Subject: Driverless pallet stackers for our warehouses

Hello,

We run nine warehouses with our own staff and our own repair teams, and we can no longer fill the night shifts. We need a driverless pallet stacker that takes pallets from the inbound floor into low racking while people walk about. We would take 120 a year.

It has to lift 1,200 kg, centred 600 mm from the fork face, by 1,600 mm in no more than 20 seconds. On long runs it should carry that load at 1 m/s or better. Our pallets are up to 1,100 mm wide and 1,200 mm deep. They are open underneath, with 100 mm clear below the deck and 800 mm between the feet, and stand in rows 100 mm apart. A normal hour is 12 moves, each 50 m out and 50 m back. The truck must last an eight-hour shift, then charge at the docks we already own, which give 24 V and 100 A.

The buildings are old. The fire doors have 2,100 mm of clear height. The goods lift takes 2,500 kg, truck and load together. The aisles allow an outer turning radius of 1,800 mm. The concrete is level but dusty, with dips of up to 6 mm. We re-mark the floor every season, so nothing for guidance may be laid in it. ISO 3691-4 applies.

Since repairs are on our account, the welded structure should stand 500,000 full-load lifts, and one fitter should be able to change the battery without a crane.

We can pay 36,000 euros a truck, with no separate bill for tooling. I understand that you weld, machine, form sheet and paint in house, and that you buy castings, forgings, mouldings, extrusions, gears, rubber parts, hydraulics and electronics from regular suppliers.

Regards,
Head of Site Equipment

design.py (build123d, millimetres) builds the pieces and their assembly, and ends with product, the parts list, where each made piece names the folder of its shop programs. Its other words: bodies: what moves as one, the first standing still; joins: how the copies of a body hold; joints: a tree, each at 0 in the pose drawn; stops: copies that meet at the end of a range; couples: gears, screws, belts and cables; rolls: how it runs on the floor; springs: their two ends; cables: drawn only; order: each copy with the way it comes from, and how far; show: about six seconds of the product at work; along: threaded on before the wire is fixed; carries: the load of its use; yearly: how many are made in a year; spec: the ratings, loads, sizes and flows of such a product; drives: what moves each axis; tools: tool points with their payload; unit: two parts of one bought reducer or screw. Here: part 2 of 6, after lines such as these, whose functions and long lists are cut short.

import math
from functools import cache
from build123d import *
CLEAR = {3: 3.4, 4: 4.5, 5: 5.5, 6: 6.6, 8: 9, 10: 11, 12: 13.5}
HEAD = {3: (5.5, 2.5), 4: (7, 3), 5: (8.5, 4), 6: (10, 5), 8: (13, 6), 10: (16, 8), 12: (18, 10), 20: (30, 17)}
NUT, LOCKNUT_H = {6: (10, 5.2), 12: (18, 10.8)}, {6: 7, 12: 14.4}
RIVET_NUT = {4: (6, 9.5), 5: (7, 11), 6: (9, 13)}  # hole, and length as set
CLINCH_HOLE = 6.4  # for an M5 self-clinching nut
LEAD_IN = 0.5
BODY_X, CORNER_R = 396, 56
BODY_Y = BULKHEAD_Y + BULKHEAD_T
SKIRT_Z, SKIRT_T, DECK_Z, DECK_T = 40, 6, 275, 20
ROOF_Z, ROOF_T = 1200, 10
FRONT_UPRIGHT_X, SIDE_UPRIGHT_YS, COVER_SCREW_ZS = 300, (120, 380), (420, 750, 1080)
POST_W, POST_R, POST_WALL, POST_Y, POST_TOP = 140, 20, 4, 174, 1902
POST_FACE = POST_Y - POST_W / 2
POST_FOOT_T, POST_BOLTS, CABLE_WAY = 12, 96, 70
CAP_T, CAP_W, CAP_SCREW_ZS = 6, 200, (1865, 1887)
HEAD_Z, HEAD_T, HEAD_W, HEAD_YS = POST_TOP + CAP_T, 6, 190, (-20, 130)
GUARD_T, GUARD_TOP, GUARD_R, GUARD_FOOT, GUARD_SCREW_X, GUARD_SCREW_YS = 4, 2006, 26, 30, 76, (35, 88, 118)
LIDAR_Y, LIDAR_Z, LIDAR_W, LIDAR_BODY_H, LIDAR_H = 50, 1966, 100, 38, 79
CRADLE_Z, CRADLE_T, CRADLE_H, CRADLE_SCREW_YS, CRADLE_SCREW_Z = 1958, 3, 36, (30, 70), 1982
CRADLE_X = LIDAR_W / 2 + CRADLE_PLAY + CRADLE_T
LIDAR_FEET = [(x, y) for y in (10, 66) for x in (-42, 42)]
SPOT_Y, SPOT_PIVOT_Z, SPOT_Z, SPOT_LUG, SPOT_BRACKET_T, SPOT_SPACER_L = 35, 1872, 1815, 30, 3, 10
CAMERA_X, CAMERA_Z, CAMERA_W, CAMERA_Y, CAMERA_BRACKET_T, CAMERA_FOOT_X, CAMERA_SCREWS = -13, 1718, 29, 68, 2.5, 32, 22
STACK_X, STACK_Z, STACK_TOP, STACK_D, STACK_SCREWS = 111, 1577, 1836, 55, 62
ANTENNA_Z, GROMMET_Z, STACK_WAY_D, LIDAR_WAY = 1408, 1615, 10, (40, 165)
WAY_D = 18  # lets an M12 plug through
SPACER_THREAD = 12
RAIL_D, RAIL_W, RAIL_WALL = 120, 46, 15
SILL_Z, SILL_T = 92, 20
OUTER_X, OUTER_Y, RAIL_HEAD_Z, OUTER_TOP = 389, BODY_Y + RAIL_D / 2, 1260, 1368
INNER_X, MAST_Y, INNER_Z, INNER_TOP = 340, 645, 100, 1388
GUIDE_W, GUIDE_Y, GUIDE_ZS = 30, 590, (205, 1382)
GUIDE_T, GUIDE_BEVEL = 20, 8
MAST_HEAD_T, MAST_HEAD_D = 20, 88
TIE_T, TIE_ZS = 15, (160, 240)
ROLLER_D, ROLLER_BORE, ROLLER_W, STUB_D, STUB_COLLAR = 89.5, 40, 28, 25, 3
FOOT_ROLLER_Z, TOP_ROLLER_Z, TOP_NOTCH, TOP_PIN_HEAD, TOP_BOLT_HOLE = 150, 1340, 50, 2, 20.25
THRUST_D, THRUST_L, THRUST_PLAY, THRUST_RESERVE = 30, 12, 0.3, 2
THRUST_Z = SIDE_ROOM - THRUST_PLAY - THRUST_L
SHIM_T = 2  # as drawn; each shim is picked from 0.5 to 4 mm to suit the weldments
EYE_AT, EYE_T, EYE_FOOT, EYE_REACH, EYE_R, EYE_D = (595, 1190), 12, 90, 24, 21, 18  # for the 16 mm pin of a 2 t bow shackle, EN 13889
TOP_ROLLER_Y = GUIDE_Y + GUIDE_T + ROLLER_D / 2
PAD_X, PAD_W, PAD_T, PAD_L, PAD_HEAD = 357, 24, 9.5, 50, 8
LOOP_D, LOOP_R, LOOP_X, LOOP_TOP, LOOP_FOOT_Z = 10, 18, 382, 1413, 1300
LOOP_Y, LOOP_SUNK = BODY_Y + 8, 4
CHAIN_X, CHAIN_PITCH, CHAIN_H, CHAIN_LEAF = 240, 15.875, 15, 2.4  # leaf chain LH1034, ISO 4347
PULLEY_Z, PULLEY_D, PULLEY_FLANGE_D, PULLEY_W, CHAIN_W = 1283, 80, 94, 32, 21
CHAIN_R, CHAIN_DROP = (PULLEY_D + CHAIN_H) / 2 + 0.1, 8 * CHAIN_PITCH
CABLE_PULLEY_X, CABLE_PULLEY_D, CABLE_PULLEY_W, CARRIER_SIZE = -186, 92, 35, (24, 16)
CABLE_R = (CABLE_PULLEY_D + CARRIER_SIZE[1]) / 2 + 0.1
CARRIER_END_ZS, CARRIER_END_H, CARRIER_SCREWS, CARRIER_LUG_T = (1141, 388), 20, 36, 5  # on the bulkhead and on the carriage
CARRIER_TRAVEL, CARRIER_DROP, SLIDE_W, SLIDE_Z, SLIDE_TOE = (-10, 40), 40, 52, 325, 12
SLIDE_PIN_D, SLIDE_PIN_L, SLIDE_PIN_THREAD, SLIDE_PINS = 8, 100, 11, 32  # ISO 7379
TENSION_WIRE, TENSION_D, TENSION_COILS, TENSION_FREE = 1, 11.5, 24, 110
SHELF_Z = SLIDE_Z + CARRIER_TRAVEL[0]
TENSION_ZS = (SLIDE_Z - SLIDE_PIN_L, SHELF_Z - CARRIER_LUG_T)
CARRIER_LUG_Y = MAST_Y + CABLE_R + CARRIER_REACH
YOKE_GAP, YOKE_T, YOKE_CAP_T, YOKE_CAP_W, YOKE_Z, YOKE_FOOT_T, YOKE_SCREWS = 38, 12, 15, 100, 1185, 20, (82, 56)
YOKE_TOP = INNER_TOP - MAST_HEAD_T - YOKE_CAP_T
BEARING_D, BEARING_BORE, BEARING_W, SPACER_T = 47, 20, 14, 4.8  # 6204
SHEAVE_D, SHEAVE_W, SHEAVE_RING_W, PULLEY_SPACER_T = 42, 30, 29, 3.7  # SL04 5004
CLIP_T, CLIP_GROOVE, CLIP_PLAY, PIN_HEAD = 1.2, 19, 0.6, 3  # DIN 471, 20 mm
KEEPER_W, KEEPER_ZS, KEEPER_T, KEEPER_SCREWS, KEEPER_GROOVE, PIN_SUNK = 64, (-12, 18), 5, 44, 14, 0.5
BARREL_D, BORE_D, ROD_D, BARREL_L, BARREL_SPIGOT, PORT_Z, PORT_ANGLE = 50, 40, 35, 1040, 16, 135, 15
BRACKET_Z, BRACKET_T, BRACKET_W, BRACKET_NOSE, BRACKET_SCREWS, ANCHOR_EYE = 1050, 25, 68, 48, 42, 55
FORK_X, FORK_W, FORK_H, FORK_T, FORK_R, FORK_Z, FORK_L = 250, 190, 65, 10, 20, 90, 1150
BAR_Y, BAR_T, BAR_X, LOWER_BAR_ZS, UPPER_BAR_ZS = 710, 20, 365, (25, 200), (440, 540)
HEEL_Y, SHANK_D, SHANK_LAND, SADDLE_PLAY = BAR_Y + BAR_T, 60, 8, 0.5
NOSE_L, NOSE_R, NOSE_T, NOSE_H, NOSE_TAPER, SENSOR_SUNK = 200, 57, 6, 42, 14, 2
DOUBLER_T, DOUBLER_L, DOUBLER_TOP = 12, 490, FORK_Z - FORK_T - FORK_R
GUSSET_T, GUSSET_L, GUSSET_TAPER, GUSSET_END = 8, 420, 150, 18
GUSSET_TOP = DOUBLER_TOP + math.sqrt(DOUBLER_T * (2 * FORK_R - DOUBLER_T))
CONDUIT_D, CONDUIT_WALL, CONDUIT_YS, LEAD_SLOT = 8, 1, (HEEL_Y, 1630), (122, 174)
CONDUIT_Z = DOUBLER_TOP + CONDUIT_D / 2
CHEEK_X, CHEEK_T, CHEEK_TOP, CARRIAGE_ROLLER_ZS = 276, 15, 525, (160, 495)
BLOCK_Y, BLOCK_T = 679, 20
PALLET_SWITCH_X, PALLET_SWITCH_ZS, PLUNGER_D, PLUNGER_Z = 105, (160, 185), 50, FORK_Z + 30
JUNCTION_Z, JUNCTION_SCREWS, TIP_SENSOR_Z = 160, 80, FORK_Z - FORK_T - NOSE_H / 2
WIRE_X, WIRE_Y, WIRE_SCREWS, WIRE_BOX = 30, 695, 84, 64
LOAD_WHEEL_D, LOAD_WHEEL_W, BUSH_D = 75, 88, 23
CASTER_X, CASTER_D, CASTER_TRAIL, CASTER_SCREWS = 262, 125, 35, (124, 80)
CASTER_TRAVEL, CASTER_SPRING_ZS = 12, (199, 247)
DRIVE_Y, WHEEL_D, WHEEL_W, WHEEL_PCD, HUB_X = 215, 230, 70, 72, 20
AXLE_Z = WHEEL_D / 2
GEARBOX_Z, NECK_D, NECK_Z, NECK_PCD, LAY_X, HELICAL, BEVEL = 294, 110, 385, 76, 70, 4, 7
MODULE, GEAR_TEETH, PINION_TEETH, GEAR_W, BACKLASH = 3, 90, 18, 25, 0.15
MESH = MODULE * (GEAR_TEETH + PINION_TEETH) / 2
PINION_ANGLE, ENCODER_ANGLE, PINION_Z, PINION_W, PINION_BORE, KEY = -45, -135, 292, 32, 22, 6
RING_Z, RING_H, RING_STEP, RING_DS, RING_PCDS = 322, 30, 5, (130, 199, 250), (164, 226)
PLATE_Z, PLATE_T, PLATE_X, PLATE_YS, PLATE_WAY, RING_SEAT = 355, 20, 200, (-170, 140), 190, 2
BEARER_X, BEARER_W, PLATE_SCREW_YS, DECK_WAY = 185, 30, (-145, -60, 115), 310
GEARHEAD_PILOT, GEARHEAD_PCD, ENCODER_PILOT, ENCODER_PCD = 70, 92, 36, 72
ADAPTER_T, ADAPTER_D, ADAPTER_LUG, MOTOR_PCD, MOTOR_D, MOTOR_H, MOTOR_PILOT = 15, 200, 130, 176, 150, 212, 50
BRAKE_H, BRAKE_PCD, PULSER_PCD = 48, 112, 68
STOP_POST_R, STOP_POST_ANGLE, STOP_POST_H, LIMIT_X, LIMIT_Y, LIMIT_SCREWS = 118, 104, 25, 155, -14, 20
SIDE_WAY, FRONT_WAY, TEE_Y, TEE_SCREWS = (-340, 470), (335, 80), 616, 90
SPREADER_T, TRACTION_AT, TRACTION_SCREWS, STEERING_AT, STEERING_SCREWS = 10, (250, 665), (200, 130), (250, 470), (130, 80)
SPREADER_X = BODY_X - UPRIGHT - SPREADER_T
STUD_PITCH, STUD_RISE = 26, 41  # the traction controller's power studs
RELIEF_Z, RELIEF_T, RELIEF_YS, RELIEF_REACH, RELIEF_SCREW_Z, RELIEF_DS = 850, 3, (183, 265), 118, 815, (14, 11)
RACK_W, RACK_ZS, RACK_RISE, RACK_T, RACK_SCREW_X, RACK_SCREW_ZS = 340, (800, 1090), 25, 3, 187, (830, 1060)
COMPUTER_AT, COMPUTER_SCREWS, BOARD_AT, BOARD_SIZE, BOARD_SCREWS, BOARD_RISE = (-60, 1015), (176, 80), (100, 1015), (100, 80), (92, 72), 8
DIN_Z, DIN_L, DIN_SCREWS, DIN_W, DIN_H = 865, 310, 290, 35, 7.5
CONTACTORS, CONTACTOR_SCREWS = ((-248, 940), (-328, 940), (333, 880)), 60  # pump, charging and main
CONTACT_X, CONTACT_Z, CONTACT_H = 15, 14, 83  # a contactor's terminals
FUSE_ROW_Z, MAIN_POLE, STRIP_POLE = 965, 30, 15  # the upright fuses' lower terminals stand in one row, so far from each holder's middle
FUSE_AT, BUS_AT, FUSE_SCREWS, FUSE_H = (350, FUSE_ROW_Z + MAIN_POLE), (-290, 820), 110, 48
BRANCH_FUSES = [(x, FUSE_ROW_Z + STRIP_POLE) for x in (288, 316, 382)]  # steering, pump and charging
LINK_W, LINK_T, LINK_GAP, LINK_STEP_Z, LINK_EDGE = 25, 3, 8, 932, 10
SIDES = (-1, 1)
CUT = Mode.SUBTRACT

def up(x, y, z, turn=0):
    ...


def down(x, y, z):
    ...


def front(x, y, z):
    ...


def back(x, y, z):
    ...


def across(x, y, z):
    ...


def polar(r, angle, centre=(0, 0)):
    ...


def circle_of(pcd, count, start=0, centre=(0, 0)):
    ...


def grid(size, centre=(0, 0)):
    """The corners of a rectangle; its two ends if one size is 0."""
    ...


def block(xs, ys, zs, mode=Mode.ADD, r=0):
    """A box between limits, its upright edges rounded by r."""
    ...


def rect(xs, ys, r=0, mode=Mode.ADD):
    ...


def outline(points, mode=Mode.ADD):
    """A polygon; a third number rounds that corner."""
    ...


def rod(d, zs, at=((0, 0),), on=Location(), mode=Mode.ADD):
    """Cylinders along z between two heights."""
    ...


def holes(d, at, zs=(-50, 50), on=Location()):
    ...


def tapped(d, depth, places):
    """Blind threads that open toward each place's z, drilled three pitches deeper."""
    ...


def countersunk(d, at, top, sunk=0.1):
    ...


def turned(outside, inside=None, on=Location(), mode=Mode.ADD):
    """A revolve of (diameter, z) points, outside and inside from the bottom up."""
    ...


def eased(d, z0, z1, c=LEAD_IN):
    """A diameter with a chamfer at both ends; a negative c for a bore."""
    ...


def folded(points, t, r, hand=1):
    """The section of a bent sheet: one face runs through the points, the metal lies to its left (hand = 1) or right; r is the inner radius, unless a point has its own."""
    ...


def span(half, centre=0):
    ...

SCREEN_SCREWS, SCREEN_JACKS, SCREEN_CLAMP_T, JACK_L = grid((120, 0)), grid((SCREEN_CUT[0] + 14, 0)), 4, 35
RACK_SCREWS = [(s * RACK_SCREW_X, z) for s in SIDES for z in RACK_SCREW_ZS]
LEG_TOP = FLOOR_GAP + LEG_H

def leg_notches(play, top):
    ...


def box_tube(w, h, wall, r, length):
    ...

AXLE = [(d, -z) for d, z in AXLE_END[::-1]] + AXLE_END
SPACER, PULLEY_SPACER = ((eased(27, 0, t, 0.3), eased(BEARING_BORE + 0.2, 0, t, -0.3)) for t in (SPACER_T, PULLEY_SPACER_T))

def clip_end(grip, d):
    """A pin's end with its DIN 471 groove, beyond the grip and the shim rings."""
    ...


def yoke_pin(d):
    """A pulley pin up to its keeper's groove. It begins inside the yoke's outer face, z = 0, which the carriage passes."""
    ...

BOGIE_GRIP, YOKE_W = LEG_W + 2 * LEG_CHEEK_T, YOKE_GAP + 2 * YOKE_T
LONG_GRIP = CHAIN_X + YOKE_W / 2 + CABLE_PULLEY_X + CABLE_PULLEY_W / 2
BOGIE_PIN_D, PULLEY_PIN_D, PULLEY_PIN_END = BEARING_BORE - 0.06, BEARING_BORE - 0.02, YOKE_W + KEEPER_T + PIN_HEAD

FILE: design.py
BOGIE_PIN = [(25, -PIN_HEAD), (26, LEAD_IN - PIN_HEAD), (26, 0), (BOGIE_PIN_D, 0)] + clip_end(BOGIE_GRIP, BOGIE_PIN_D)
PULLEY_PIN = yoke_pin(PULLEY_PIN_D) + eased(PULLEY_PIN_D, 0, PULLEY_PIN_END)[2:]
LONG_PIN = yoke_pin(PULLEY_PIN_D) + clip_end(LONG_GRIP, PULLEY_PIN_D)


def revolved(outside, inside=None):
    with BuildPart() as part:
        turned(outside, inside)
    return part.part


@cache
def make_axle():
    return revolved(AXLE)


@cache
def make_spacer():
    return revolved(*SPACER)


@cache
def make_pulley_spacer():
    return revolved(*PULLEY_SPACER)


@cache
def make_bogie_pin():
    return revolved(BOGIE_PIN)


def make_pulley_pin():
    return revolved(PULLEY_PIN)


def make_long_pin():
    return revolved(LONG_PIN)


# Mast. A rail is drawn with its back on x = 0 and its flanges toward +x.

def channel(length):
    with BuildSketch() as section:
        rect((0, RAIL_W), span(RAIL_D / 2))
        rect((RAIL_WALL, RAIL_W), span(RAIL_D / 2 - RAIL_WALL), mode=CUT)
    extrude(section.sketch, length)


def flipped(piece):
    with BuildPart() as part:
        add(piece)
        mirror(about=Plane.XZ, mode=Mode.REPLACE)
    return part.part


NOTCH_Z = TOP_ROLLER_Z - TOP_NOTCH - RAIL_HEAD_Z
PAD_SCREW_Y = BODY_Y + RAIL_WALL / 2


def make_left_outer_rail():
    with BuildPart() as part:
        channel(RAIL_HEAD_Z - SILL_Z)
    return part.part


def make_left_rail_head():
    """Butt-welded on the outer rail, above the foot roller's reach. Its rear flange is cut away for the top roller."""
    web, top = across(0, -OUTER_Y, -RAIL_HEAD_Z), OUTER_TOP - RAIL_HEAD_Z
    with BuildPart() as part:
        channel(top)
        block((RAIL_WALL, RAIL_W), (0, RAIL_D / 2), (NOTCH_Z, top), CUT)
        holes(TOP_BOLT_HOLE, [(TOP_ROLLER_Y, TOP_ROLLER_Z)], (0, RAIL_WALL), web)
        holes(LOOP_D + 0.5, [(LOOP_Y, LOOP_FOOT_Z)], (0, RAIL_W), web)
        tapped(6, 12, [up(OUTER_X - PAD_X, PAD_SCREW_Y - OUTER_Y, top)])
    return part.part


def make_right_rail_head():
    return flipped(make_left_rail_head())


def make_right_outer_rail():
    return flipped(make_left_outer_rail())


@cache
def make_lifting_eye():
    with BuildPart() as part:
        with BuildSketch():
            outline([(0, -EYE_FOOT / 2), polar(EYE_R, -50, (EYE_REACH, 0)), polar(EYE_R, 50, (EYE_REACH, 0)), (0, EYE_FOOT / 2)])
            with Locations((EYE_REACH, 0)):
                Circle(EYE_R)
        extrude(amount=EYE_T)
        holes(EYE_D, [(EYE_REACH, 0)])
    return part.part


def make_left_inner_rail():
    with BuildPart() as part:
        channel(INNER_TOP - INNER_Z)
        holes(STUB_D, [(OUTER_Y - MAST_Y, FOOT_ROLLER_Z - INNER_Z)], (0, RAIL_WALL), across(0, 0, 0))
    return part.part


def make_right_inner_rail():
    return flipped(make_left_inner_rail())


@cache
def make_guide_strip():
    """The top roller's track. Its edge is bevelled from both sides and welded through to the rail's web (K weld, ISO 9692-1, root ground out).
    The weld is dressed flush with both faces, to R3 in the corner, so that no bead lies under roller or pad: 70 MPa at the rated load."""
    w, t, land = GUIDE_W / 2, GUIDE_T / 2, GUIDE_T / 2 - GUIDE_BEVEL
    with BuildPart() as part:
        with BuildSketch():
            outline([(-w, -land), (GUIDE_BEVEL - w, -t), (w, -t), (w, t), (GUIDE_BEVEL - w, t), (-w, land)])
        extrude(amount=GUIDE_ZS[1] - GUIDE_ZS[0])
    return part.part


YOKE_BOLTS = [p for s in SIDES for p in grid(YOKE_SCREWS, (s * CHAIN_X, 0))]


def make_mast_head():
    with BuildPart() as part:
        block(span(INNER_X - RAIL_WALL), span(MAST_HEAD_D / 2), (0, MAST_HEAD_T), r=3)
        holes(8, YOKE_BOLTS)
    return part.part


def make_lower_tie():
    with BuildPart() as part:
        block(span(INNER_X - 8), span((TIE_ZS[1] - TIE_ZS[0]) / 2), (0, TIE_T), r=5)
    return part.part


TEE_BOLTS = grid((TEE_SCREWS, 0), (0, TEE_Y))
WIRE_BOX_Y = WIRE_Y - 25


def make_sill():
    with BuildPart() as part:
        with BuildSketch():
            outline([(-BODY_X, BODY_Y), (BODY_X, BODY_Y), (BODY_X, BAR_Y - 5, 10), (-BODY_X, BAR_Y - 5, 10)])
        extrude(amount=SILL_T)
        holes(BARREL_SPIGOT + 0.5, grid((2 * CHAIN_X, 0), (0, MAST_Y)))
        holes(6, TEE_BOLTS)
        holes(5, grid((WIRE_SCREWS, 0), (WIRE_X, WIRE_BOX_Y)))
    return part.part


STUB_END = STUB_COLLAR + ROLLER_W
STUB = [(STUB_D - 6.1, 1 - RAIL_WALL), (STUB_D - 0.1, 4 - RAIL_WALL), (STUB_D - 0.1, 0), (50, 0), (50, STUB_COLLAR), (ROLLER_BORE + 0.02, STUB_COLLAR), (ROLLER_BORE + 0.02, STUB_END - 1), (ROLLER_BORE - 1.98, STUB_END)]
STUB_POCKET = STUB_END - THRUST_Z + THRUST_RESERVE
TOP_PIN_L = TOP_PIN_HEAD + ROLLER_W + 0.1
TOP_PIN = [(47, 0), (48, LEAD_IN), (48, TOP_PIN_HEAD), (ROLLER_BORE + 0.02, TOP_PIN_HEAD), (ROLLER_BORE + 0.02, TOP_PIN_L - 1), (ROLLER_BORE - 1.98, TOP_PIN_L)]
TOP_PIN_POCKET = SHIM_T + TOP_PIN_L - THRUST_Z
THRUST_PLUG = eased(THRUST_D + 0.02, 0, THRUST_L, 1)


def plug_pocket(depth, on):
    turned([(THRUST_D, -depth), (THRUST_D, -LEAD_IN), (THRUST_D + 2 * LEAD_IN, 0)], on=on, mode=CUT)


@cache
def make_roller_stub():
    """Welded from behind, in its chamfer, and dressed flush. A set screw through it drives the thrust plug out, to take up the weldments' width and the plug's wear."""
    with BuildPart() as part:
        turned(STUB)
        plug_pocket(STUB_POCKET, up(0, 0, STUB_END))
        holes(10, [(0, 0)])
    return part.part


@cache
def make_top_pin():
    """Takes its roller and thrust plug on the bench. Bolted to the outer rail, it shuts the roller in between its head and the shim."""
    with BuildPart() as part:
        turned(TOP_PIN)
        plug_pocket(TOP_PIN_POCKET, down(0, 0, 0))
        holes(20, [(0, 0)])
    return part.part


@cache
def make_thrust_plug():
    """Guides mast or carriage sideways on a greased web: 3.5 kN, or 6 MPa, with the rated load 100 mm off centre."""
    return revolved(THRUST_PLUG)


@cache
def make_roller_shim():
    with BuildPart() as part:
        rod(50, (0, SHIM_T))
        holes(TOP_BOLT_HOLE + 0.25, [(0, 0)])
    return part.part


PAD_OUTLINE = [(-RAIL_WALL, 0), (0, 0), (0, -PAD_L), (PAD_T - 2, -PAD_L), (PAD_T, 5 - PAD_L), (PAD_T, PAD_HEAD - 5), (PAD_T - 2, PAD_HEAD), (-RAIL_WALL, PAD_HEAD)]
PAD_RELIEF, PAD_RELIEF_AT = 5.4, (-1.6, -1.6)


@cache
def make_wear_pad():
    """Hangs over the top of the outer rail's flange, between it and the guide strip."""
    with BuildPart() as part:
        with BuildSketch(Plane.YZ):
            outline(PAD_OUTLINE)
            with Locations(PAD_RELIEF_AT):
                Circle(PAD_RELIEF / 2, mode=CUT)
        extrude(amount=PAD_W / 2, both=True)
        holes(CLEAR[6], [(0, -RAIL_WALL / 2)])
    return part.part


@cache
def make_yoke_cap():
    with BuildPart() as part:
        block(span(YOKE_CAP_W / 2), span(MAST_HEAD_D / 2), (0, YOKE_CAP_T), r=4)
        holes(CLEAR[8], grid(YOKE_SCREWS))
    return part.part


YOKE_FOOT_D = 60


@cache
def make_yoke_cheek():
    top, foot, wide, slim = YOKE_TOP - PULLEY_Z, YOKE_Z - PULLEY_Z, MAST_HEAD_D / 2 - 4, YOKE_FOOT_D / 2
    with BuildPart() as part:
        with BuildSketch():
            outline([(-slim, foot), (slim, foot), (wide, -20, 60), (wide, top), (-wide, top), (-wide, -20, 60)])
        extrude(amount=YOKE_T)
        holes(BEARING_BORE, [(0, 0)])
        holes(5, grid((KEEPER_SCREWS, 0)))
    return part.part


@cache
def make_pin_keeper():
    """Drops into the pin's groove on the yoke's inner cheek, and holds the pin both ways."""
    slot = KEEPER_GROOVE / 2 + 0.25
    with BuildPart() as part:
        with BuildSketch():
            rect(span(KEEPER_W / 2), KEEPER_ZS, 4)
            rect(span(slot), (KEEPER_ZS[0], 0), mode=CUT)
            Circle(slot, mode=CUT)
        extrude(amount=KEEPER_T)
        countersunk(5, grid((KEEPER_SCREWS, 0)), KEEPER_T)
    return part.part


@cache
def make_yoke_foot():
    with BuildPart() as part:
        block(span(YOKE_GAP / 2), span(YOKE_FOOT_D / 2), (0, YOKE_FOOT_T))
        holes(CLEAR[12], [(0, 0)])
    return part.part


def flanged(tread, flange, width, cheek):
    w = width / 2
    return [(flange - 2, -w), (flange, 1 - w), (flange, cheek - w), (tread, cheek - w), (tread, w - cheek), (flange, w - cheek), (flange, w - 1), (flange - 2, w)]


SEAT_D, SHEAVE_SEAT = BEARING_D - 0.02, SHEAVE_D - 0.02
CHAIN_PULLEY = flanged(PULLEY_D, PULLEY_FLANGE_D, PULLEY_W, (PULLEY_W - CHAIN_W) / 2 - 0.25), [(38, -PULLEY_W / 2), (38, -SHEAVE_RING_W / 2), (SHEAVE_SEAT, -SHEAVE_RING_W / 2), (SHEAVE_SEAT, PULLEY_W / 2 - 1), (SHEAVE_SEAT + 2, PULLEY_W / 2)]
CABLE_PULLEY = flanged(CABLE_PULLEY_D, CABLE_PULLEY_D + 10, CABLE_PULLEY_W, (CABLE_PULLEY_W - CARRIER_SIZE[0]) / 2 - 0.25), eased(BEARING_BORE + 0.2, *span(CABLE_PULLEY_W / 2), -LEAD_IN)


@cache
def make_chain_pulley():
    return revolved(*CHAIN_PULLEY)


def make_cable_pulley():
    return revolved(*CABLE_PULLEY)


@cache
def make_anchor_bracket():
    """Holds the chain's fixed end. Its saddle is shimmed until the cylinder stands parallel to the rails. The origin is on the cylinder's axis."""
    root, nose = BODY_Y + SHIM_T - MAST_Y, -ROD_D / 2 - 0.5
    half = [(BRACKET_W / 2, root), (BRACKET_W / 2, root + 28), (BRACKET_NOSE / 2, nose)]
    with BuildPart() as part:
        with BuildSketch():
            outline(half + [(-x, y) for x, y in half[::-1]])
        extrude(amount=BRACKET_T)
        holes(BARREL_D + 0.1, [(0, 0)])
        holes(CLEAR[12], [(0, -CHAIN_R)])
        tapped(12, 27, [front(s * BRACKET_SCREWS / 2, root, BRACKET_T / 2) for s in SIDES])
    return part.part


@cache
def make_bracket_shim():
    with BuildPart() as part:
        block(span(BRACKET_W / 2), span(BRACKET_T / 2), (0, SHIM_T), r=2)
        holes(CLEAR[12], grid((BRACKET_SCREWS, 0)))
    return part.part


# Carriage

PALLET_SWITCH_SCREWS = [(s * PALLET_SWITCH_X, z) for s in SIDES for z in PALLET_SWITCH_ZS]
JUNCTION_HOLES = grid((JUNCTION_SCREWS, 0), (0, JUNCTION_Z))


def make_lower_bar():
    """Each tip sensor's lead leaves its conduit in the slot beside the leg's notch, and turns back there."""
    with BuildPart() as part:
        with BuildSketch():
            rect(span(BAR_X), LOWER_BAR_ZS, 5)
            leg_notches(5, LEG_TOP + 4)
            for s in SIDES:
                rect([s * x for x in LEAD_SLOT], span(BAR_T / 2, CONDUIT_Z), 8, CUT)
        extrude(amount=BAR_T)
        holes(5, PALLET_SWITCH_SCREWS + JUNCTION_HOLES)
    return part.part


SLIDE_PINS_AT, SLIDE_TOE_Y = grid((SLIDE_PINS, 0), (0, MAST_Y + CABLE_R)), MAST_Y + CABLE_R - SLIDE_TOE


def make_carrier_lug():
    """Stands on the lower bar. Its shelf guides the slide's two shoulder screws, and their springs bear on it from below."""
    heel = CARRIER_LUG_Y + CARRIER_LUG_T
    with BuildPart() as part:
        with BuildSketch(Plane.YZ):
            folded([(heel, LOWER_BAR_ZS[1]), (heel, SHELF_Z), (SLIDE_TOE_Y, SHELF_Z)], CARRIER_LUG_T, CARRIER_LUG_T)
        extrude(amount=SLIDE_W / 2, both=True)
        holes(SLIDE_PIN_D + 0.3, SLIDE_PINS_AT, span(10, SHELF_Z))
    return part.part


def make_carrier_slide():
    """Holds the cable carrier's end, and rises against its springs as the lift chains lengthen: by 40 mm, to the upper bar, at their 3% wear limit."""
    heel = CARRIER_LUG_Y + CARRIER_LUG_T
    with BuildPart() as part:
        with BuildSketch(Plane.YZ):
            folded([(SLIDE_TOE_Y, SLIDE_Z), (heel, SLIDE_Z), (heel, UPPER_BAR_ZS[0] - CARRIER_TRAVEL[1])], CARRIER_LUG_T, CARRIER_LUG_T)
        extrude(amount=SLIDE_W / 2, both=True)
        holes(6, SLIDE_PINS_AT, span(10, SLIDE_Z))
        holes(4, grid((CARRIER_SCREWS, 0), (0, CARRIER_END_ZS[1])), span(10), front(0, heel, 0))
    return part.part


@cache
def make_carrier_spring():
    """0.37 N/mm. The pair keeps the cable carrier taut with 18 N as drawn, and with 11 and 48 N at the slide's stops."""
    with BuildPart() as part:
        rod(TENSION_D, (0, TENSION_ZS[1] - TENSION_ZS[0]))
        holes(TENSION_D - 2 * TENSION_WIRE, [(0, 0)], (0, TENSION_FREE))
    return part.part


WIRE_EYE_Z = sum(UPPER_BAR_ZS) / 2


def make_upper_bar():
    with BuildPart() as part:
        block(span(BAR_X), UPPER_BAR_ZS, (0, BAR_T), r=10)
        holes(6, [(WIRE_X, WIRE_EYE_Z)])
    return part.part


@cache
def make_carriage_cheek():
    """It passes anchor bracket, U-bolt and yoke with 5 mm of room, and stops 20 mm under the yoke's screws."""
    low, high = CARRIAGE_ROLLER_ZS
    heel, foot, top = BAR_Y - MAST_Y, low - 55, CHEEK_TOP
    with BuildPart() as part:
        with BuildSketch():
            outline([(heel, foot), (heel, top), (-38, top, 30), (-38, high - 50, 30), (-10, high - 100, 40), (-10, low + 100, 40), (-38, low + 50, 30), (-38, foot, 30)])
        extrude(amount=CHEEK_T)
        holes(STUB_D, [(0, low), (0, high)])
    return part.part


@cache
def make_anchor_block():
    with BuildPart() as part:
        with BuildSketch():
            outline([(-30, BAR_Y), (-18, BLOCK_Y, 8), (18, BLOCK_Y, 8), (30, BAR_Y)])
        extrude(amount=BLOCK_T)
        holes(CLEAR[12], [(0, MAST_Y + CHAIN_R)])
    return part.part


FORK_END = SHANK_D + FORK_L
NOSE_APEX = NOSE_R / math.sin(math.radians(NOSE_TAPER))  # where the nose's two sides would meet, from the middle of its round end

def nose_side(y):
    """Half the nose's width, y from the middle of its round end."""
    return (NOSE_APEX - y) * math.tan(math.radians(NOSE_TAPER))


@cache
def make_fork():
    """Drawn from the middle of its top face at the heel."""
    w, neck = FORK_W / 2, FORK_END - NOSE_L
    with BuildPart() as part:
        with BuildSketch(Plane.XZ):
            folded([(-w, -FORK_H), (-w, 0), (w, 0), (w, -FORK_H)], FORK_T, FORK_R, -1)
        extrude(amount=-neck)
        with BuildSketch(Plane.YZ):
            outline([(neck - 200, -FORK_H), (neck, -FORK_H), (neck, -FORK_T - NOSE_H)])
        extrude(amount=w, both=True, mode=CUT)
        with BuildSketch():
            flat, apex = w - FORK_R - FORK_T, FORK_END - NOSE_R + NOSE_APEX
            taper = apex - flat / math.tan(math.radians(NOSE_TAPER))
            outline([(flat, neck), (flat, taper, 100), (0, apex, NOSE_R), (-flat, taper, 100), (-flat, neck)])
        extrude(amount=-FORK_T)
    return part.part


@cache
def make_fork_conduit():
    """Keeps the tip sensor's lead in the fork's corner, clear of the leg."""
    with BuildPart() as part:
        length = CONDUIT_YS[1] - CONDUIT_YS[0]
        rod(CONDUIT_D, (0, length))
        holes(CONDUIT_D - 2 * CONDUIT_WALL, [(0, 0)], (0, length))
    return part.part


@cache
def make_fork_nose():
    """Runs from the fork's two flanges to the tip, and guides a pallet that stands aside."""
    tail = NOSE_R - NOSE_L + NOSE_T * math.sin(math.radians(NOSE_TAPER))
    with BuildPart() as part:
        with BuildSketch():
            folded([(-nose_side(tail), tail), (0, NOSE_APEX), (nose_side(tail), tail)], NOSE_T, NOSE_R - NOSE_T, -1)
        extrude(amount=NOSE_H / 2, both=True)
        holes(12, [(0, 0)], span(10), back(0, NOSE_R, 0))
    return part.part


@cache
def make_fork_doubler():
    """Lies inside the fork's flange, and runs out near the neutral axis."""
    low = FORK_Z - FORK_H
    with BuildPart() as part:
        with BuildSketch():
            outline([(0, low), (DOUBLER_L - 120, low, 100), (DOUBLER_L, DOUBLER_TOP - 14, 4), (DOUBLER_L, DOUBLER_TOP, 4), (0, DOUBLER_TOP)])
        extrude(amount=DOUBLER_T)
    return part.part


@cache
def make_fork_gusset():
    """Stands on the doubler's inner face and backs the fork's top under the shank, 5 mm beside the leg."""
    low = FORK_Z - FORK_H
    with BuildPart() as part:
        with BuildSketch():
            outline([(0, low), (GUSSET_L - GUSSET_TAPER, low, 100), (GUSSET_L, GUSSET_TOP - GUSSET_END, 4), (GUSSET_L, GUSSET_TOP), (0, GUSSET_TOP)])
        extrude(amount=GUSSET_T)
    return part.part


@cache
def make_shank():
    """The face that the pallet meets. It straddles the fork, and is welded to its top, corners and flanges in one run that has no end on the tension side."""
    w, r, low = FORK_W / 2 + SADDLE_PLAY, FORK_R + FORK_T, FORK_Z - FORK_H
    with BuildPart() as part:
        with BuildSketch():
            rect(span(FORK_W / 2 + FORK_T + SHANK_LAND), (low, UPPER_BAR_ZS[1]), 5)
            outline([(-w, 0), (w, 0), (w, FORK_Z, r), (-w, FORK_Z, r)], CUT)
        extrude(amount=FORK_T)
    return part.part


@cache
def make_heel_plate():
    """Carries the fork's flange up behind the shank, unbroken, to both bars."""
    with BuildPart() as part:
        block((0, SHANK_D - FORK_T), (FORK_Z - FORK_H, UPPER_BAR_ZS[1] - 10), (0, FORK_T))
    return part.part


# Drive unit

def teeth(count, width):
    """Involute spur teeth of 20 degrees, with a tooth on +x."""
    pitch_r, pressure = MODULE * count / 2, math.radians(20)
    base, root, tip = pitch_r * math.cos(pressure), pitch_r - 1.25 * MODULE, pitch_r + MODULE
    half = lambda r: math.degrees((math.pi * MODULE - BACKLASH * 2) / (4 * pitch_r) + math.tan(pressure) - pressure - math.tan(a := math.acos(min(base / r, 1))) + a)
    radii = [max(base, root) + (tip - max(base, root)) * f for f in (0, 0.08, 0.25, 0.5, 0.75, 1)]
    with BuildLine() as tooth:
        for s in SIDES:
            Spline([polar(r, s * half(r)) for r in radii])
            if root < base:
                Line(polar(root, s * half(root)), polar(base, s * half(base)))
        RadiusArc(polar(tip, half(tip)), polar(tip, -half(tip)), tip)
        RadiusArc(polar(root, 360 / count - half(root)), polar(root, half(root)), root)
    face = Face(Wire([edge.rotate(Axis.Z, k * 360 / count) for k in range(count) for edge in tooth.wire().edges()]))
    if root < base:
        face = face.fillet_2d(MODULE / 2, [v for v in face.vertices() if math.hypot(v.X, v.Y) < root + 0.01])
    extrude(face, width, dir=(0, 0, 1))


def meshed(angle):
    """Where a pinion stands on the steering gear, turned into mesh."""
    return up(*polar(MESH, angle, (0, DRIVE_Y)), 0, angle * (1 + GEAR_TEETH / PINION_TEETH) + 180 + 180 / PINION_TEETH)


GEAR_D, PINION_D, GEAR_LAND = MODULE * (GEAR_TEETH + 2), MODULE * (PINION_TEETH + 2), RING_Z - GEARBOX_Z
GEAR_HUB = [(RING_DS[1] - 5, GEAR_W), (RING_DS[1] - 5, GEAR_LAND), (RING_DS[0] - 0.05, GEAR_LAND), (RING_DS[0] - 0.05, GEAR_LAND + 4), (RING_DS[0] - 2.05, GEAR_LAND + 5)]
GEAR_BORE = eased(NECK_D + 0.05, 0, GEAR_LAND + 5, -1)
RING_INNER_BOLTS, RING_OUTER_BOLTS = circle_of(RING_PCDS[0], 6, 30), circle_of(RING_PCDS[1], 8, 22.5)


def bored(inside):
    turned(inside, mode=CUT)


def make_steering_gear():
    with BuildPart() as part:
        teeth(GEAR_TEETH, GEAR_W)
        turned(GEAR_HUB)
        bored(GEAR_BORE)
        holes(CLEAR[8], RING_INNER_BOLTS)
    return part.part


PINION_HOLE, KEYWAY_TO = eased(PINION_BORE, 0, PINION_W, -LEAD_IN), PINION_BORE / 2 + 2.8  # DIN 6885


def make_pinion():
    with BuildPart() as part:
        teeth(PINION_TEETH, PINION_W)
        bored(PINION_HOLE)
        block((0, KEYWAY_TO), span(KEY / 2), (0, PINION_W), CUT)
    return part.part


def make_pinion_washer():
    with BuildPart() as part:
        rod(34, (0, 4))
        holes(CLEAR[8], [(0, 0)])
    return part.part


SENSE_Z, SENSE_W, SENSE_L, SENSE_BORE, SENSE_SHOULDER, SENSE_KEY, SENSE_WASHER_T = GEARBOX_Z + 4, 15, 30, 10, 14, 3, 2
SENSE_HUB, SENSE_HOLE = [(30, SENSE_W), *eased(30, 0, SENSE_L)[2:]], [(SENSE_BORE, 0), *eased(SENSE_BORE, 0, SENSE_L, -LEAD_IN)[2:]]
SENSE_KEYWAY_TO = SENSE_BORE / 2 + 1.4  # DIN 6885


def make_encoder_pinion():
    """Keyed on the encoder's shaft, and shut in between its shoulder and an end washer."""
    with BuildPart() as part:
        teeth(PINION_TEETH, SENSE_W)
        turned(SENSE_HUB)
        bored(SENSE_HOLE)
        block((0, SENSE_KEYWAY_TO), span(SENSE_KEY / 2), (0, SENSE_L), CUT)
    return part.part


def make_encoder_washer():
    """Its screw draws it against the shaft's end, steel on steel, so that the acetal's creep cannot slacken it."""
    with BuildPart() as part:
        rod(18, (0, SENSE_WASHER_T))
        holes(CLEAR[4], [(0, 0)])
    return part.part


GEARHEAD_AT, ENCODER_AT = polar(MESH, PINION_ANGLE), polar(MESH, ENCODER_ANGLE)
GEARHEAD_BOLTS, ENCODER_BOLTS = circle_of(GEARHEAD_PCD, 4, 0, GEARHEAD_AT), circle_of(ENCODER_PCD, 4, 0, ENCODER_AT)
STOP_POSTS = [polar(STOP_POST_R, 90 + s * STOP_POST_ANGLE) for s in SIDES]
LIMIT_BOLTS = [p for s in SIDES for p in grid((0, LIMIT_SCREWS), (s * LIMIT_X, LIMIT_Y))]
PLATE_BOLTS = [(s * BEARER_X, y) for s in SIDES for y in PLATE_SCREW_YS]
PLATE_CLAMPS = [(s * x, y) for s in SIDES for x, y in ((140, 115), (40, -152))]  # it is screwed down by these for milling
PLATE_EYES = grid((300, 0), (0, 45))  # take eye bolts while the drive unit is lifted in or out
PLATE_BORES = [(GEARHEAD_PILOT + 0.1, GEARHEAD_AT), (ENCODER_PILOT + 0.1, ENCODER_AT)]


def drive_plate_blank(stock):
    """As the laser leaves it, with that much stock in the pilot bores."""
    with BuildPart() as part:
        block(span(PLATE_X), PLATE_YS, (0, PLATE_T), r=10)
        holes(PLATE_WAY, [(0, 0)])
        for d, at in PLATE_BORES:
            holes(d - 2 * stock, [at])
    return part.part


def make_drive_plate():
    with BuildPart() as part:
        add(drive_plate_blank(0))
        holes(RING_DS[2] + 0.1, [(0, 0)], (0, RING_SEAT))
        holes(CLEAR[12], PLATE_BOLTS)
        holes(CLEAR[8], RING_OUTER_BOLTS)
        holes(CLEAR[6], PLATE_CLAMPS)
        holes(10, STOP_POSTS + PLATE_EYES)
        holes(6, GEARHEAD_BOLTS)
        holes(4, ENCODER_BOLTS + LIMIT_BOLTS)
    return part.part


NECK_BOLTS, MOTOR_BOLTS = circle_of(NECK_PCD, 4, 45), circle_of(MOTOR_PCD, 4, 45)
ADAPTER_BORE = MOTOR_PILOT + 0.02  # H7


def motor_adapter_blank(stock):
    """As the laser leaves it, with that much stock in the bore."""
    with BuildPart() as part:
        with BuildSketch():
            Circle(ADAPTER_D / 2)
            rect(span(10), (0, ADAPTER_LUG), 3)
        extrude(amount=ADAPTER_T)
        holes(ADAPTER_BORE - 2 * stock, [(0, 0)])
    return part.part


def make_motor_adapter():
    """Its one bore centres the motor on the gearbox. Its lug reaches a limit switch at 92 degrees and a steering stop at 94."""
    with BuildPart() as part:
        add(motor_adapter_blank(0))
        holes(8, MOTOR_BOLTS)
        countersunk(8, NECK_BOLTS, ADAPTER_T)
    return part.part


STOP_POST = eased(20, 0, STOP_POST_H), [(CLEAR[10], 0), (CLEAR[10], STOP_POST_H)]


@cache
def make_steering_stop():
    return revolved(*STOP_POST)


# Post and sensor head

CAMERA_FOOT = grid((0, CAMERA_SCREWS), (CAMERA_FOOT_X, CAMERA_Z))
STACK_FOOT = grid((0, STACK_SCREWS), (POST_Y, STACK_Z))
POST_INSIDE, CAP_TAB_T = POST_W / 2 - POST_WALL - 0.05, 5


def make_post():
    face, left, right = front(0, -POST_W / 2, -ROOF_Z), across(-POST_W / 2, -POST_Y, -ROOF_Z), across(POST_W / 2, -POST_Y, -ROOF_Z)
    with BuildPart() as part:
        box_tube(POST_W, POST_W, POST_WALL, POST_R, POST_TOP - ROOF_Z)
        holes(4, CAMERA_FOOT, span(6), face)
        holes(WAY_D, [(0, SPOT_Z)], span(6), face)
        holes(WAY_D, [(POST_Y, GROMMET_Z)], span(6), left)
        holes(STACK_WAY_D, [(POST_Y, STACK_Z)], span(6), right)
        holes(4, STACK_FOOT, span(6), right)
        for wall in (left, right):
            holes(8, [(POST_Y, ANTENNA_Z)], span(6), wall)
            holes(CLEAR[5], [(POST_Y, z) for z in CAP_SCREW_ZS], span(6), wall)
    return part.part


def make_post_foot():
    with BuildPart() as part:
        block(span(POST_INSIDE), span(POST_INSIDE), (0, POST_FOOT_T), r=POST_R - POST_WALL)
        holes(CABLE_WAY, [(0, 0)])
        holes(10, grid((POST_BOLTS, POST_BOLTS)))
    return part.part


GUARD_SCREWS = [(s * GUARD_SCREW_X, y) for y in GUARD_SCREW_YS for s in SIDES]


def make_post_cap():
    with BuildPart() as part:
        block(span(CAP_W / 2), span(CAP_W / 2, POST_Y), (0, CAP_T), r=5)
        holes(WAY_D, [LIDAR_WAY])
        holes(CLEAR[6], GUARD_SCREWS[2:])
    return part.part


@cache
def make_cap_tab():
    """Tacked to the cap while it is screwed into the post, so that it lies on the tube's wall."""
    with BuildPart() as part:
        with BuildSketch():
            foot = CAP_SCREW_ZS[0] - 12 - POST_TOP
            outline([(-40, 0), (-15, foot, 8), (15, foot, 8), (40, 0)])
        extrude(amount=CAP_TAB_T)
        holes(5, [(0, z - POST_TOP) for z in CAP_SCREW_ZS])
    return part.part


def make_head_plate():
    with BuildPart() as part:
        block(span(HEAD_W / 2), HEAD_YS, (0, HEAD_T), r=4)
        holes(CLEAR[6], GUARD_SCREWS)
        holes(CLEAR[5], LIDAR_FEET)
        holes(6, [(0, SPOT_Y)])
    return part.part


def make_lidar_guard():
    x, h, r = HEAD_W / 2, GUARD_TOP - HEAD_Z - HEAD_T, GUARD_R - GUARD_T
    with BuildPart() as part:
        with BuildSketch(Plane.XZ.offset(-HEAD_YS[1])):
            folded([(GUARD_FOOT - x, 0), (-x, 0), (-x, h, r), (x, h, r), (x, 0), (x - GUARD_FOOT, 0)], GUARD_T, GUARD_T, -1)
        extrude(amount=HEAD_YS[1] - HEAD_YS[0])
        block(span(LIDAR_W / 2 + 10), span(LIDAR_W / 2 + 8, LIDAR_Y), span(10, h), CUT, 6)
        holes(CLEAR[6], GUARD_SCREWS, span(10))
    return part.part


def make_lidar_cradle():
    x = CRADLE_X
    with BuildPart() as part:
        with BuildSketch(Plane.XZ.offset(-LIDAR_Y)):
            folded([(-x, CRADLE_H), (-x, 0), (x, 0), (x, CRADLE_H)], CRADLE_T, CRADLE_T)
        extrude(amount=LIDAR_W / 2, both=True)
        # An apron closes the gap under its back
        with BuildSketch(Plane.YZ):
            rear = LIDAR_Y + LIDAR_W / 2
            folded([(rear, 0), (rear + 2 * CRADLE_T, 0), (rear + 2 * CRADLE_T, 1 - LIDAR_SPACER_L)], CRADLE_T, CRADLE_T)
        extrude(amount=LIDAR_W / 2 - 2 * CRADLE_T, both=True)
        holes(CLEAR[5], LIDAR_FEET)
        holes(CLEAR[5], [(y, CRADLE_SCREW_Z - CRADLE_Z) for y in CRADLE_SCREW_YS], span(x), across(0, 0, 0))
    return part.part


LIDAR_SPACER_L = CRADLE_Z - HEAD_Z - HEAD_T
LIDAR_SPACER = eased(15, 0, LIDAR_SPACER_L)


@cache
def make_lidar_spacer():
    with BuildPart() as part:
        turned(LIDAR_SPACER)
        tapped(5, SPACER_THREAD, [up(0, 0, LIDAR_SPACER_L), down(0, 0, 0)])
    return part.part


SPOT_BRACKET_X, SPOT_BRACKET_Z = SPOT_LUG / 2 + SPOT_BRACKET_T, HEAD_Z - SPOT_SPACER_L
SPOT_BRACKET_W, SPOT_BRACKET_R = 25, 4.5
SPOT_SPACER = eased(14, 0, SPOT_SPACER_L), [(CLEAR[6], 0), (CLEAR[6], SPOT_SPACER_L)]


def make_spot_spacer():
    return revolved(*SPOT_SPACER)


def make_spot_bracket():
    x, drop = SPOT_BRACKET_X, SPOT_PIVOT_Z - SPOT_BRACKET_Z
    with BuildPart() as part:
        with BuildSketch(Plane.XZ):
            folded([(-x, drop - 10), (-x, 0), (x, 0), (x, drop - 10)], SPOT_BRACKET_T, SPOT_BRACKET_R, -1)
        extrude(amount=SPOT_BRACKET_W / 2, both=True)
        holes(CLEAR[6], [(0, 0)])
        holes(CLEAR[6], [(0, drop)], on=across(0, 0, 0))
    return part.part


CAMERA_SIDE, CAMERA_BOLTS = CAMERA_X + CAMERA_W / 2, grid((18, 0), (CAMERA_Y, CAMERA_Z))


def make_camera_bracket():
    with BuildPart() as part:
        with BuildSketch():
            folded([(CAMERA_FOOT_X + 11, POST_FACE), (CAMERA_SIDE, POST_FACE), (CAMERA_SIDE, CAMERA_Y - 16)], CAMERA_BRACKET_T, CAMERA_BRACKET_T)
        extrude(amount=21, both=True)
        holes(CLEAR[4], CAMERA_FOOT, span(5), front(0, POST_FACE, -CAMERA_Z))
        holes(CLEAR[3], CAMERA_BOLTS, span(5), across(CAMERA_SIDE, 0, -CAMERA_Z))
    return part.part


# Plates and board of the control gear

SPREADER_BOLTS = [(y, z) for y in SIDE_UPRIGHT_YS for z in COVER_SCREW_ZS[:2]]
CONTROLLER_BOLTS = grid(TRACTION_SCREWS, TRACTION_AT) + grid(STEERING_SCREWS, STEERING_AT)
RELIEF_BOLTS = grid((50, 0), (sum(RELIEF_YS) / 2, RELIEF_SCREW_Z))
PHASE_WAYS = [(SPREADER_X - STUD_RISE, TRACTION_AT[0] + k * STUD_PITCH) for k in (-2, -1, 0)]
SIGNAL_WAYS = grid((0, 20), (SPREADER_X - RELIEF_REACH + 14, TRACTION_AT[0] - 16))


def make_heat_spreader():
    with BuildPart() as part:
        block((SIDE_UPRIGHT_YS[0] - 18, SIDE_UPRIGHT_YS[1] + 15), (COVER_SCREW_ZS[0] - 20, RELIEF_SCREW_Z + 20), (0, SPREADER_T), r=8)
        holes(CLEAR[6], SPREADER_BOLTS)
        holes(6, CONTROLLER_BOLTS + RELIEF_BOLTS)
    return part.part


def make_cable_bracket():
    """Grips the fixed end of the slack loops, so that steering doesn't work the controller's studs."""
    with BuildPart() as part:
        with BuildSketch(Plane.XZ.offset(-RELIEF_YS[1])):
            folded([(SPREADER_X, RELIEF_SCREW_Z - 15), (SPREADER_X, RELIEF_Z), (SPREADER_X - RELIEF_REACH, RELIEF_Z)], RELIEF_T, RELIEF_T)
        extrude(amount=RELIEF_YS[1] - RELIEF_YS[0])
        holes(CLEAR[6], RELIEF_BOLTS, span(10), across(SPREADER_X, 0, 0))
        for d, ways in zip(RELIEF_DS, (PHASE_WAYS, SIGNAL_WAYS)):
            holes(d, ways, span(10, RELIEF_Z))
    return part.part


# Each link's side of the main contactor, and the place and thread of its two fuse terminals
FEED_LINK, BRANCH_LINK = (1, (FUSE_AT[0], 8), (BRANCH_FUSES[2][0], 6)), (-1, (BRANCH_FUSES[1][0], 6), (BRANCH_FUSES[0][0], 6))
MAIN_TERMINALS = {s: (CONTACTORS[2][0] + s * CONTACT_X, CONTACTORS[2][1] + CONTACT_Z) for s in SIDES}


def copper_link(s, *fuses):
    """75 mm2 of tinned copper for 250 A. It steps down from the contactor's terminal to the row of fuses; z is the height over the bulkhead."""
    inner, top = CONTACTORS[2][0] + s * LINK_GAP / 2, FUSE_ROW_Z + LINK_EDGE
    with BuildPart() as part:
        with BuildSketch(Plane.YZ.offset(inner)):
            folded([(MAIN_TERMINALS[s][1] - LINK_EDGE, CONTACT_H), (LINK_STEP_Z, CONTACT_H), (LINK_STEP_Z, FUSE_H), (top, FUSE_H)], LINK_T, LINK_T)
        extrude(amount=s * LINK_W)
        with BuildSketch(Plane.XY.offset(FUSE_H)):
            end, low = fuses[-1][0] + s * (LINK_EDGE - 1), FUSE_ROW_Z - LINK_EDGE
            outline([(inner, low), (end, low, 4), (end, top, 4), (inner, top)])
        extrude(amount=LINK_T)
        holes(CLEAR[8], [MAIN_TERMINALS[s]], span(10, CONTACT_H))
        for x, d in fuses:
            holes(CLEAR[d], [(x, FUSE_ROW_Z)], span(10, FUSE_H))
    return part.part


def make_feed_link():
    """Main fuse and charging fuse to the main contactor."""
    return copper_link(*FEED_LINK)


def make_branch_link():
    """Main contactor to the pump and steering fuses."""
    return copper_link(*BRANCH_LINK)


def make_control_plate():
    x, rise, edge = RACK_W / 2 - RACK_T, RACK_RISE - RACK_T, RACK_SCREW_X + 13
    with BuildPart() as part:
        with BuildSketch(Plane.XZ.offset(-RACK_ZS[1])):
            folded([(-edge, 0), (-x, 0), (-x, rise), (x, rise), (x, 0), (edge, 0)], RACK_T, RACK_T)
        extrude(amount=RACK_ZS[1] - RACK_ZS[0])
        holes(CLEAR[6], RACK_SCREWS)
        holes(RIVET_NUT[5][0], grid((DIN_SCREWS, 0), (0, DIN_Z)))
        holes(RIVET_NUT[4][0], grid(COMPUTER_SCREWS, COMPUTER_AT))
        holes(3, grid(BOARD_SCREWS, BOARD_AT))
    return part.part


BOARD_T = 1.6
# The JST XH plugs along the board's edges: the middle of each, and its poles
BOARD_PLUGS = {"left corner": (-36, 33, 2), "spot": (-26, 33, 2), "stack": (-13.5, 33, 4), "lamp": (-1, 33, 2), "strip": (11.5, 33, 4), "pilot": (24, 33, 2), "right corner": (34, 33, 2),
               "supply": (-35, -33, 2), "bus": (-21, -33, 3), "forks": (8, -33, 6), "sounder": (34, -33, 2)}


def make_interface_board():
    with BuildPart() as part:
        block(span(BOARD_SIZE[0] / 2), span(BOARD_SIZE[1] / 2), (0, BOARD_T))
        holes(3.2, grid(BOARD_SCREWS))
    return part.part


# Bought parts, to their catalogue sizes

def hexagon(flats, zs, mode=Mode.ADD):
    with BuildSketch(Plane.XY.offset(zs[0])) as face:
        RegularPolygon(flats / 2, 6, major_radius=False)
    extrude(face.sketch, zs[1] - zs[0], mode=mode)


def shank(d, length):
    return [(0.85 * d, -length), (d, 0.075 * d - length)]


@cache
def make_cap_screw(d, length):
    head, key = HEAD[d]
    with BuildPart() as part:
        turned(shank(d, length) + [(d, 0), (head, 0), (head, 0.9 * d), (head - 0.2 * d, d)])
        hexagon(key, (0.45 * d, d), CUT)
    return part.part


@cache
def make_button_screw(d, length):
    head, h = {4: 7.6, 5: 9.5, 6: 10.5}[d], 0.55 * d
    with BuildPart() as part:
        turned(shank(d, length) + [(d, 0), (head, 0), (head, 0.15 * h), (0.9 * head, 0.4 * h), (0.7 * head, 0.75 * h), (0.48 * head, h)])
        hexagon(d - 2, (0.3 * h, h), CUT)
    return part.part


@cache
def make_flange_screw(length):
    """ISO 7380-2, M6: its flange spreads the load on plastics."""
    with BuildPart() as part:
        add(make_button_screw(6, length))
        turned([(13.6, 0), (13.6, 0.7), (12.6, 1.2)], [(6, 0), (6, 1.2)])
    return part.part


@cache
def make_sunk_screw(d, length):
    with BuildPart() as part:
        turned(shank(d, length) + [(d, -0.62 * d), (2.24 * d, 0)])
        hexagon(0.6 * d, (-0.4 * d, 0), CUT)
    return part.part


@cache
def make_jack_screw():
    with BuildPart() as part:
        turned(shank(4, JACK_L) + [(4, 0)])
        hexagon(7, (0, 2.8))
    return part.part


@cache
def make_set_screw(d, length):
    with BuildPart() as part:
        turned(shank(d, length) + [(d, 0)])
        hexagon(d / 2, (-0.58 * d, 0), CUT)
    return part.part


@cache
def make_nut(d):
    with BuildPart() as part:
        hexagon(NUT[d][0], (0, NUT[d][1]))
        holes(d, [(0, 0)])
    return part.part


@cache
def make_locknut(d):
    flats, h = NUT[d]
    with BuildPart() as part:
        add(make_nut(d))
        turned([(0.94 * flats, h), (0.8 * flats, LOCKNUT_H[d])], [(d, h), (d, LOCKNUT_H[d])])
    return part.part


RIVET_WALL, RIVET_PLAIN = 3, 4.5


@cache
def make_rivet_nut(d):
    """As set in a 3 mm wall; its thin head, which sinks into the hole's edge, is left out."""
    hole, length = RIVET_NUT[d]
    return revolved([(hole, -length), (hole, -RIVET_PLAIN), (hole + 2.4, -RIVET_PLAIN + 0.4), (hole + 2.4, -RIVET_WALL), (hole, -RIVET_WALL), (hole, 0)],
                    [(d, -length), (d, -RIVET_PLAIN), (d + 0.6, -RIVET_PLAIN), (d + 0.6, 0)])


@cache
def make_clinch_nut():
    return revolved([(CLINCH_HOLE, -0.9), (CLINCH_HOLE, 0), (8.7, 0), (8.7, 2)], [(5, -0.9), (5, 2)])


@cache
def make_circlip():
    with BuildPart() as part:
        rod(CLIP_GROOVE + 5, (0, CLIP_T), [(0, 0.5)])
        rod(5, (0, CLIP_T), grid((7, 0), (0, -11.5)))
        holes(CLIP_GROOVE, [(0, 0)])
        holes(2, grid((7, 0), (0, -11.8)))
        block(span(0.8), (-20, 0), (0, CLIP_T), CUT)
    return part.part


@cache
def make_ring(bore, outside, width):
    """A ring of a bearing or roller, standing on z = 0."""
    return revolved(eased(outside, 0, width, 0.3), [(bore, 0), (bore, width)])


@cache
def make_load_wheel():
    w, seat = LOAD_WHEEL_W / 2, LOAD_WHEEL_W / 2 - BEARING_W
    return revolved(eased(LOAD_WHEEL_D, -w, w, 2), [(SEAT_D, -w), (SEAT_D, -seat), (41, -seat), (41, seat), (SEAT_D, seat), (SEAT_D, w)])


CASTER_TOP, CASTER_FLANGE, CASTER_CUP = DECK_Z - DECK_T, 170, 225
CASTER_STOP = CASTER_FLANGE + CASTER_TRAVEL
CASTER_LIP = CASTER_STOP + 6


@cache
def make_caster_head():
    with BuildPart() as part:
        block(span(CASTER_SCREWS[0] / 2 + 13), span(CASTER_SCREWS[1] / 2 + 13), (CASTER_TOP - 8, CASTER_TOP), r=12)
        turned([(84, CASTER_STOP), (84, CASTER_TOP - 8)], [(60.2, CASTER_STOP), (60.2, CASTER_LIP), (70.2, CASTER_LIP), (70.2, CASTER_TOP - 8)])
        holes(CLEAR[10], grid(CASTER_SCREWS), (0, CASTER_TOP))
    return part.part


@cache
def make_caster_slide():
    """Carries the swivel. Its collar lies on the head's lip; its flange meets the head when the spring has given way."""
    top = CASTER_SPRING_ZS[0]
    return revolved([(96, 164), (96, CASTER_FLANGE), (60, CASTER_FLANGE), (60, CASTER_LIP), (70, CASTER_LIP), (70, CASTER_CUP)],
                    [(40.2, 164), (40.2, top - 5), (0, top - 5), (0, top), (62, top), (62, CASTER_CUP)])


@cache
def make_caster_spring():
    """6.5 mm wire, 40 N/mm, free length 68, solid at 33: 800 N as fitted and 1,280 N at the stop."""
    return make_ring(46, 60, CASTER_SPRING_ZS[1] - CASTER_SPRING_ZS[0])


@cache
def make_caster_fork():
    with BuildPart() as part:
        turned([(70, 140), (96, 150), (96, 163.8), (40, 163.8), (40, CASTER_SPRING_ZS[0] - 5.2)])
        with BuildSketch(Plane.YZ):
            outline([(-33, 142), (CASTER_TRAIL - 18, 40, 16), (CASTER_TRAIL + 26, 40, 20), (33, 142)])
        extrude(amount=11, both=True)
        holes(20.2, [(CASTER_TRAIL, CASTER_D / 2)], on=across(0, 0, 0))
    return part.part


@cache
def make_caster_wheel():
    d = CASTER_D
    return revolved([(30, -50), (30, -46), (d - 30, -46), (d - 26, -50), (d - 6, -50), (d, -47), (d, -15), (d - 6, -11.3), (20, -11.3), (20, 11.3), (d - 6, 11.3), (d, 15), (d, 47), (d - 6, 50), (d - 26, 50), (d - 30, 46), (30, 46), (30, 50)])


RIM_D, HUB_T, WHEEL_BOLTS = 190, 12, circle_of(WHEEL_PCD, 5, 90)


def make_drive_tyre():
    return revolved(eased(WHEEL_D, *span(WHEEL_W / 2), 4), [(RIM_D, -WHEEL_W / 2), (RIM_D, WHEEL_W / 2)])


def make_drive_hub():
    w, rim = WHEEL_W / 2, RIM_D - 22
    with BuildPart() as part:
        turned([(RIM_D, -w), (RIM_D, w)], [(rim, -w), (rim - 8, HUB_X - HUB_T), (45.1, HUB_X - HUB_T), (45.1, HUB_X), (rim - 2, HUB_X), (rim, w)])
        holes(CLEAR[10], WHEEL_BOLTS)
    return part.part


GEARBOX_TAPS = [up(*p, GEARBOX_Z) for p in RING_INNER_BOLTS] + [up(*p, NECK_Z) for p in NECK_BOLTS]
INPUT_R, CROWN_R, HELICAL_ZS, MOTOR_SHAFT = LAY_X / (1 + HELICAL), 63, (250, 268), 19


def make_gearbox():
    axle = across(0, 0, AXLE_Z)
    with BuildPart() as part:
        rod(210, (238, GEARBOX_Z))
        rod(128, (238, GEARBOX_Z - 6), [(LAY_X, 0)])
        rod(NECK_D, (GEARBOX_Z, NECK_Z))
        rod(MOTOR_PILOT, (NECK_Z, NECK_Z + 5))
        block((42, 114), span(46), (AXLE_Z, 238), r=18)
        turned([(150, 40), (156, 43), (156, 112), (140, 120), (80, 120), (74, 126)], on=axle)
        rod(18, (118, 125), [(0, -52)], axle)  # oil level plug
        holes(136, [(0, 0)], (54, 104), axle)
        holes(40.2, [(0, 0)], (40, 117), axle)
        holes(18.2, [(LAY_X, 0)], (AXLE_Z + 50, 282))
        holes(116, [(LAY_X, 0)], (246, 272))
        holes(34.2, [(0, 0)], (246, NECK_Z + 5))
        tapped(8, 14, GEARBOX_TAPS)
    return part.part


def motor_key(play, zs, mode):
    rod(MOTOR_SHAFT + play, zs, mode=mode)
    block((0, MOTOR_SHAFT / 2 + 2.5 + play), span(3 + play / 2), zs, mode)


def make_input_pinion():
    with BuildPart() as part:
        rod(2 * INPUT_R - 0.2, (246.1, 274))
        rod(34, (274, NECK_Z))
        motor_key(0.04, (NECK_Z - 42, NECK_Z), CUT)
    return part.part


def make_layshaft():
    with BuildPart() as part:
        rod(2 * HELICAL * INPUT_R - 0.2, HELICAL_ZS)
        turned([(14, AXLE_Z + CROWN_R - 16), (2 * CROWN_R / BEVEL, AXLE_Z + CROWN_R), (18, 281)])
    return part.part


OUTPUT_TAPS = [down(*p, HUB_X) for p in WHEEL_BOLTS]


def make_output_shaft():
    face = LAY_X + CROWN_R / BEVEL + 0.3
    with BuildPart() as part:
        turned([(43, HUB_X - 8), (45, HUB_X - 7), (45, HUB_X), (100, HUB_X), (100, 39.5), (40, 39.5), (40, face + 4), (2 * CROWN_R - 34, face + 4), (2 * CROWN_R - 32, face), (2 * CROWN_R, face), (2 * CROWN_R, 96), (40, 102), (40, 116)])
        holes(10, WHEEL_BOLTS, (HUB_X, 40))
    return part.part


BRAKE_BOLTS, PULSER_BOLTS = circle_of(BRAKE_PCD, 3, 30), circle_of(PULSER_PCD, 2)
MOTOR_TAPS, BRAKE_TAPS = [up(*p, MOTOR_H) for p in BRAKE_BOLTS], [up(*p, BRAKE_H) for p in PULSER_BOLTS]
TERMINAL_Y, TERMINAL_Z = MOTOR_D / 2 + 20, MOTOR_H - 15
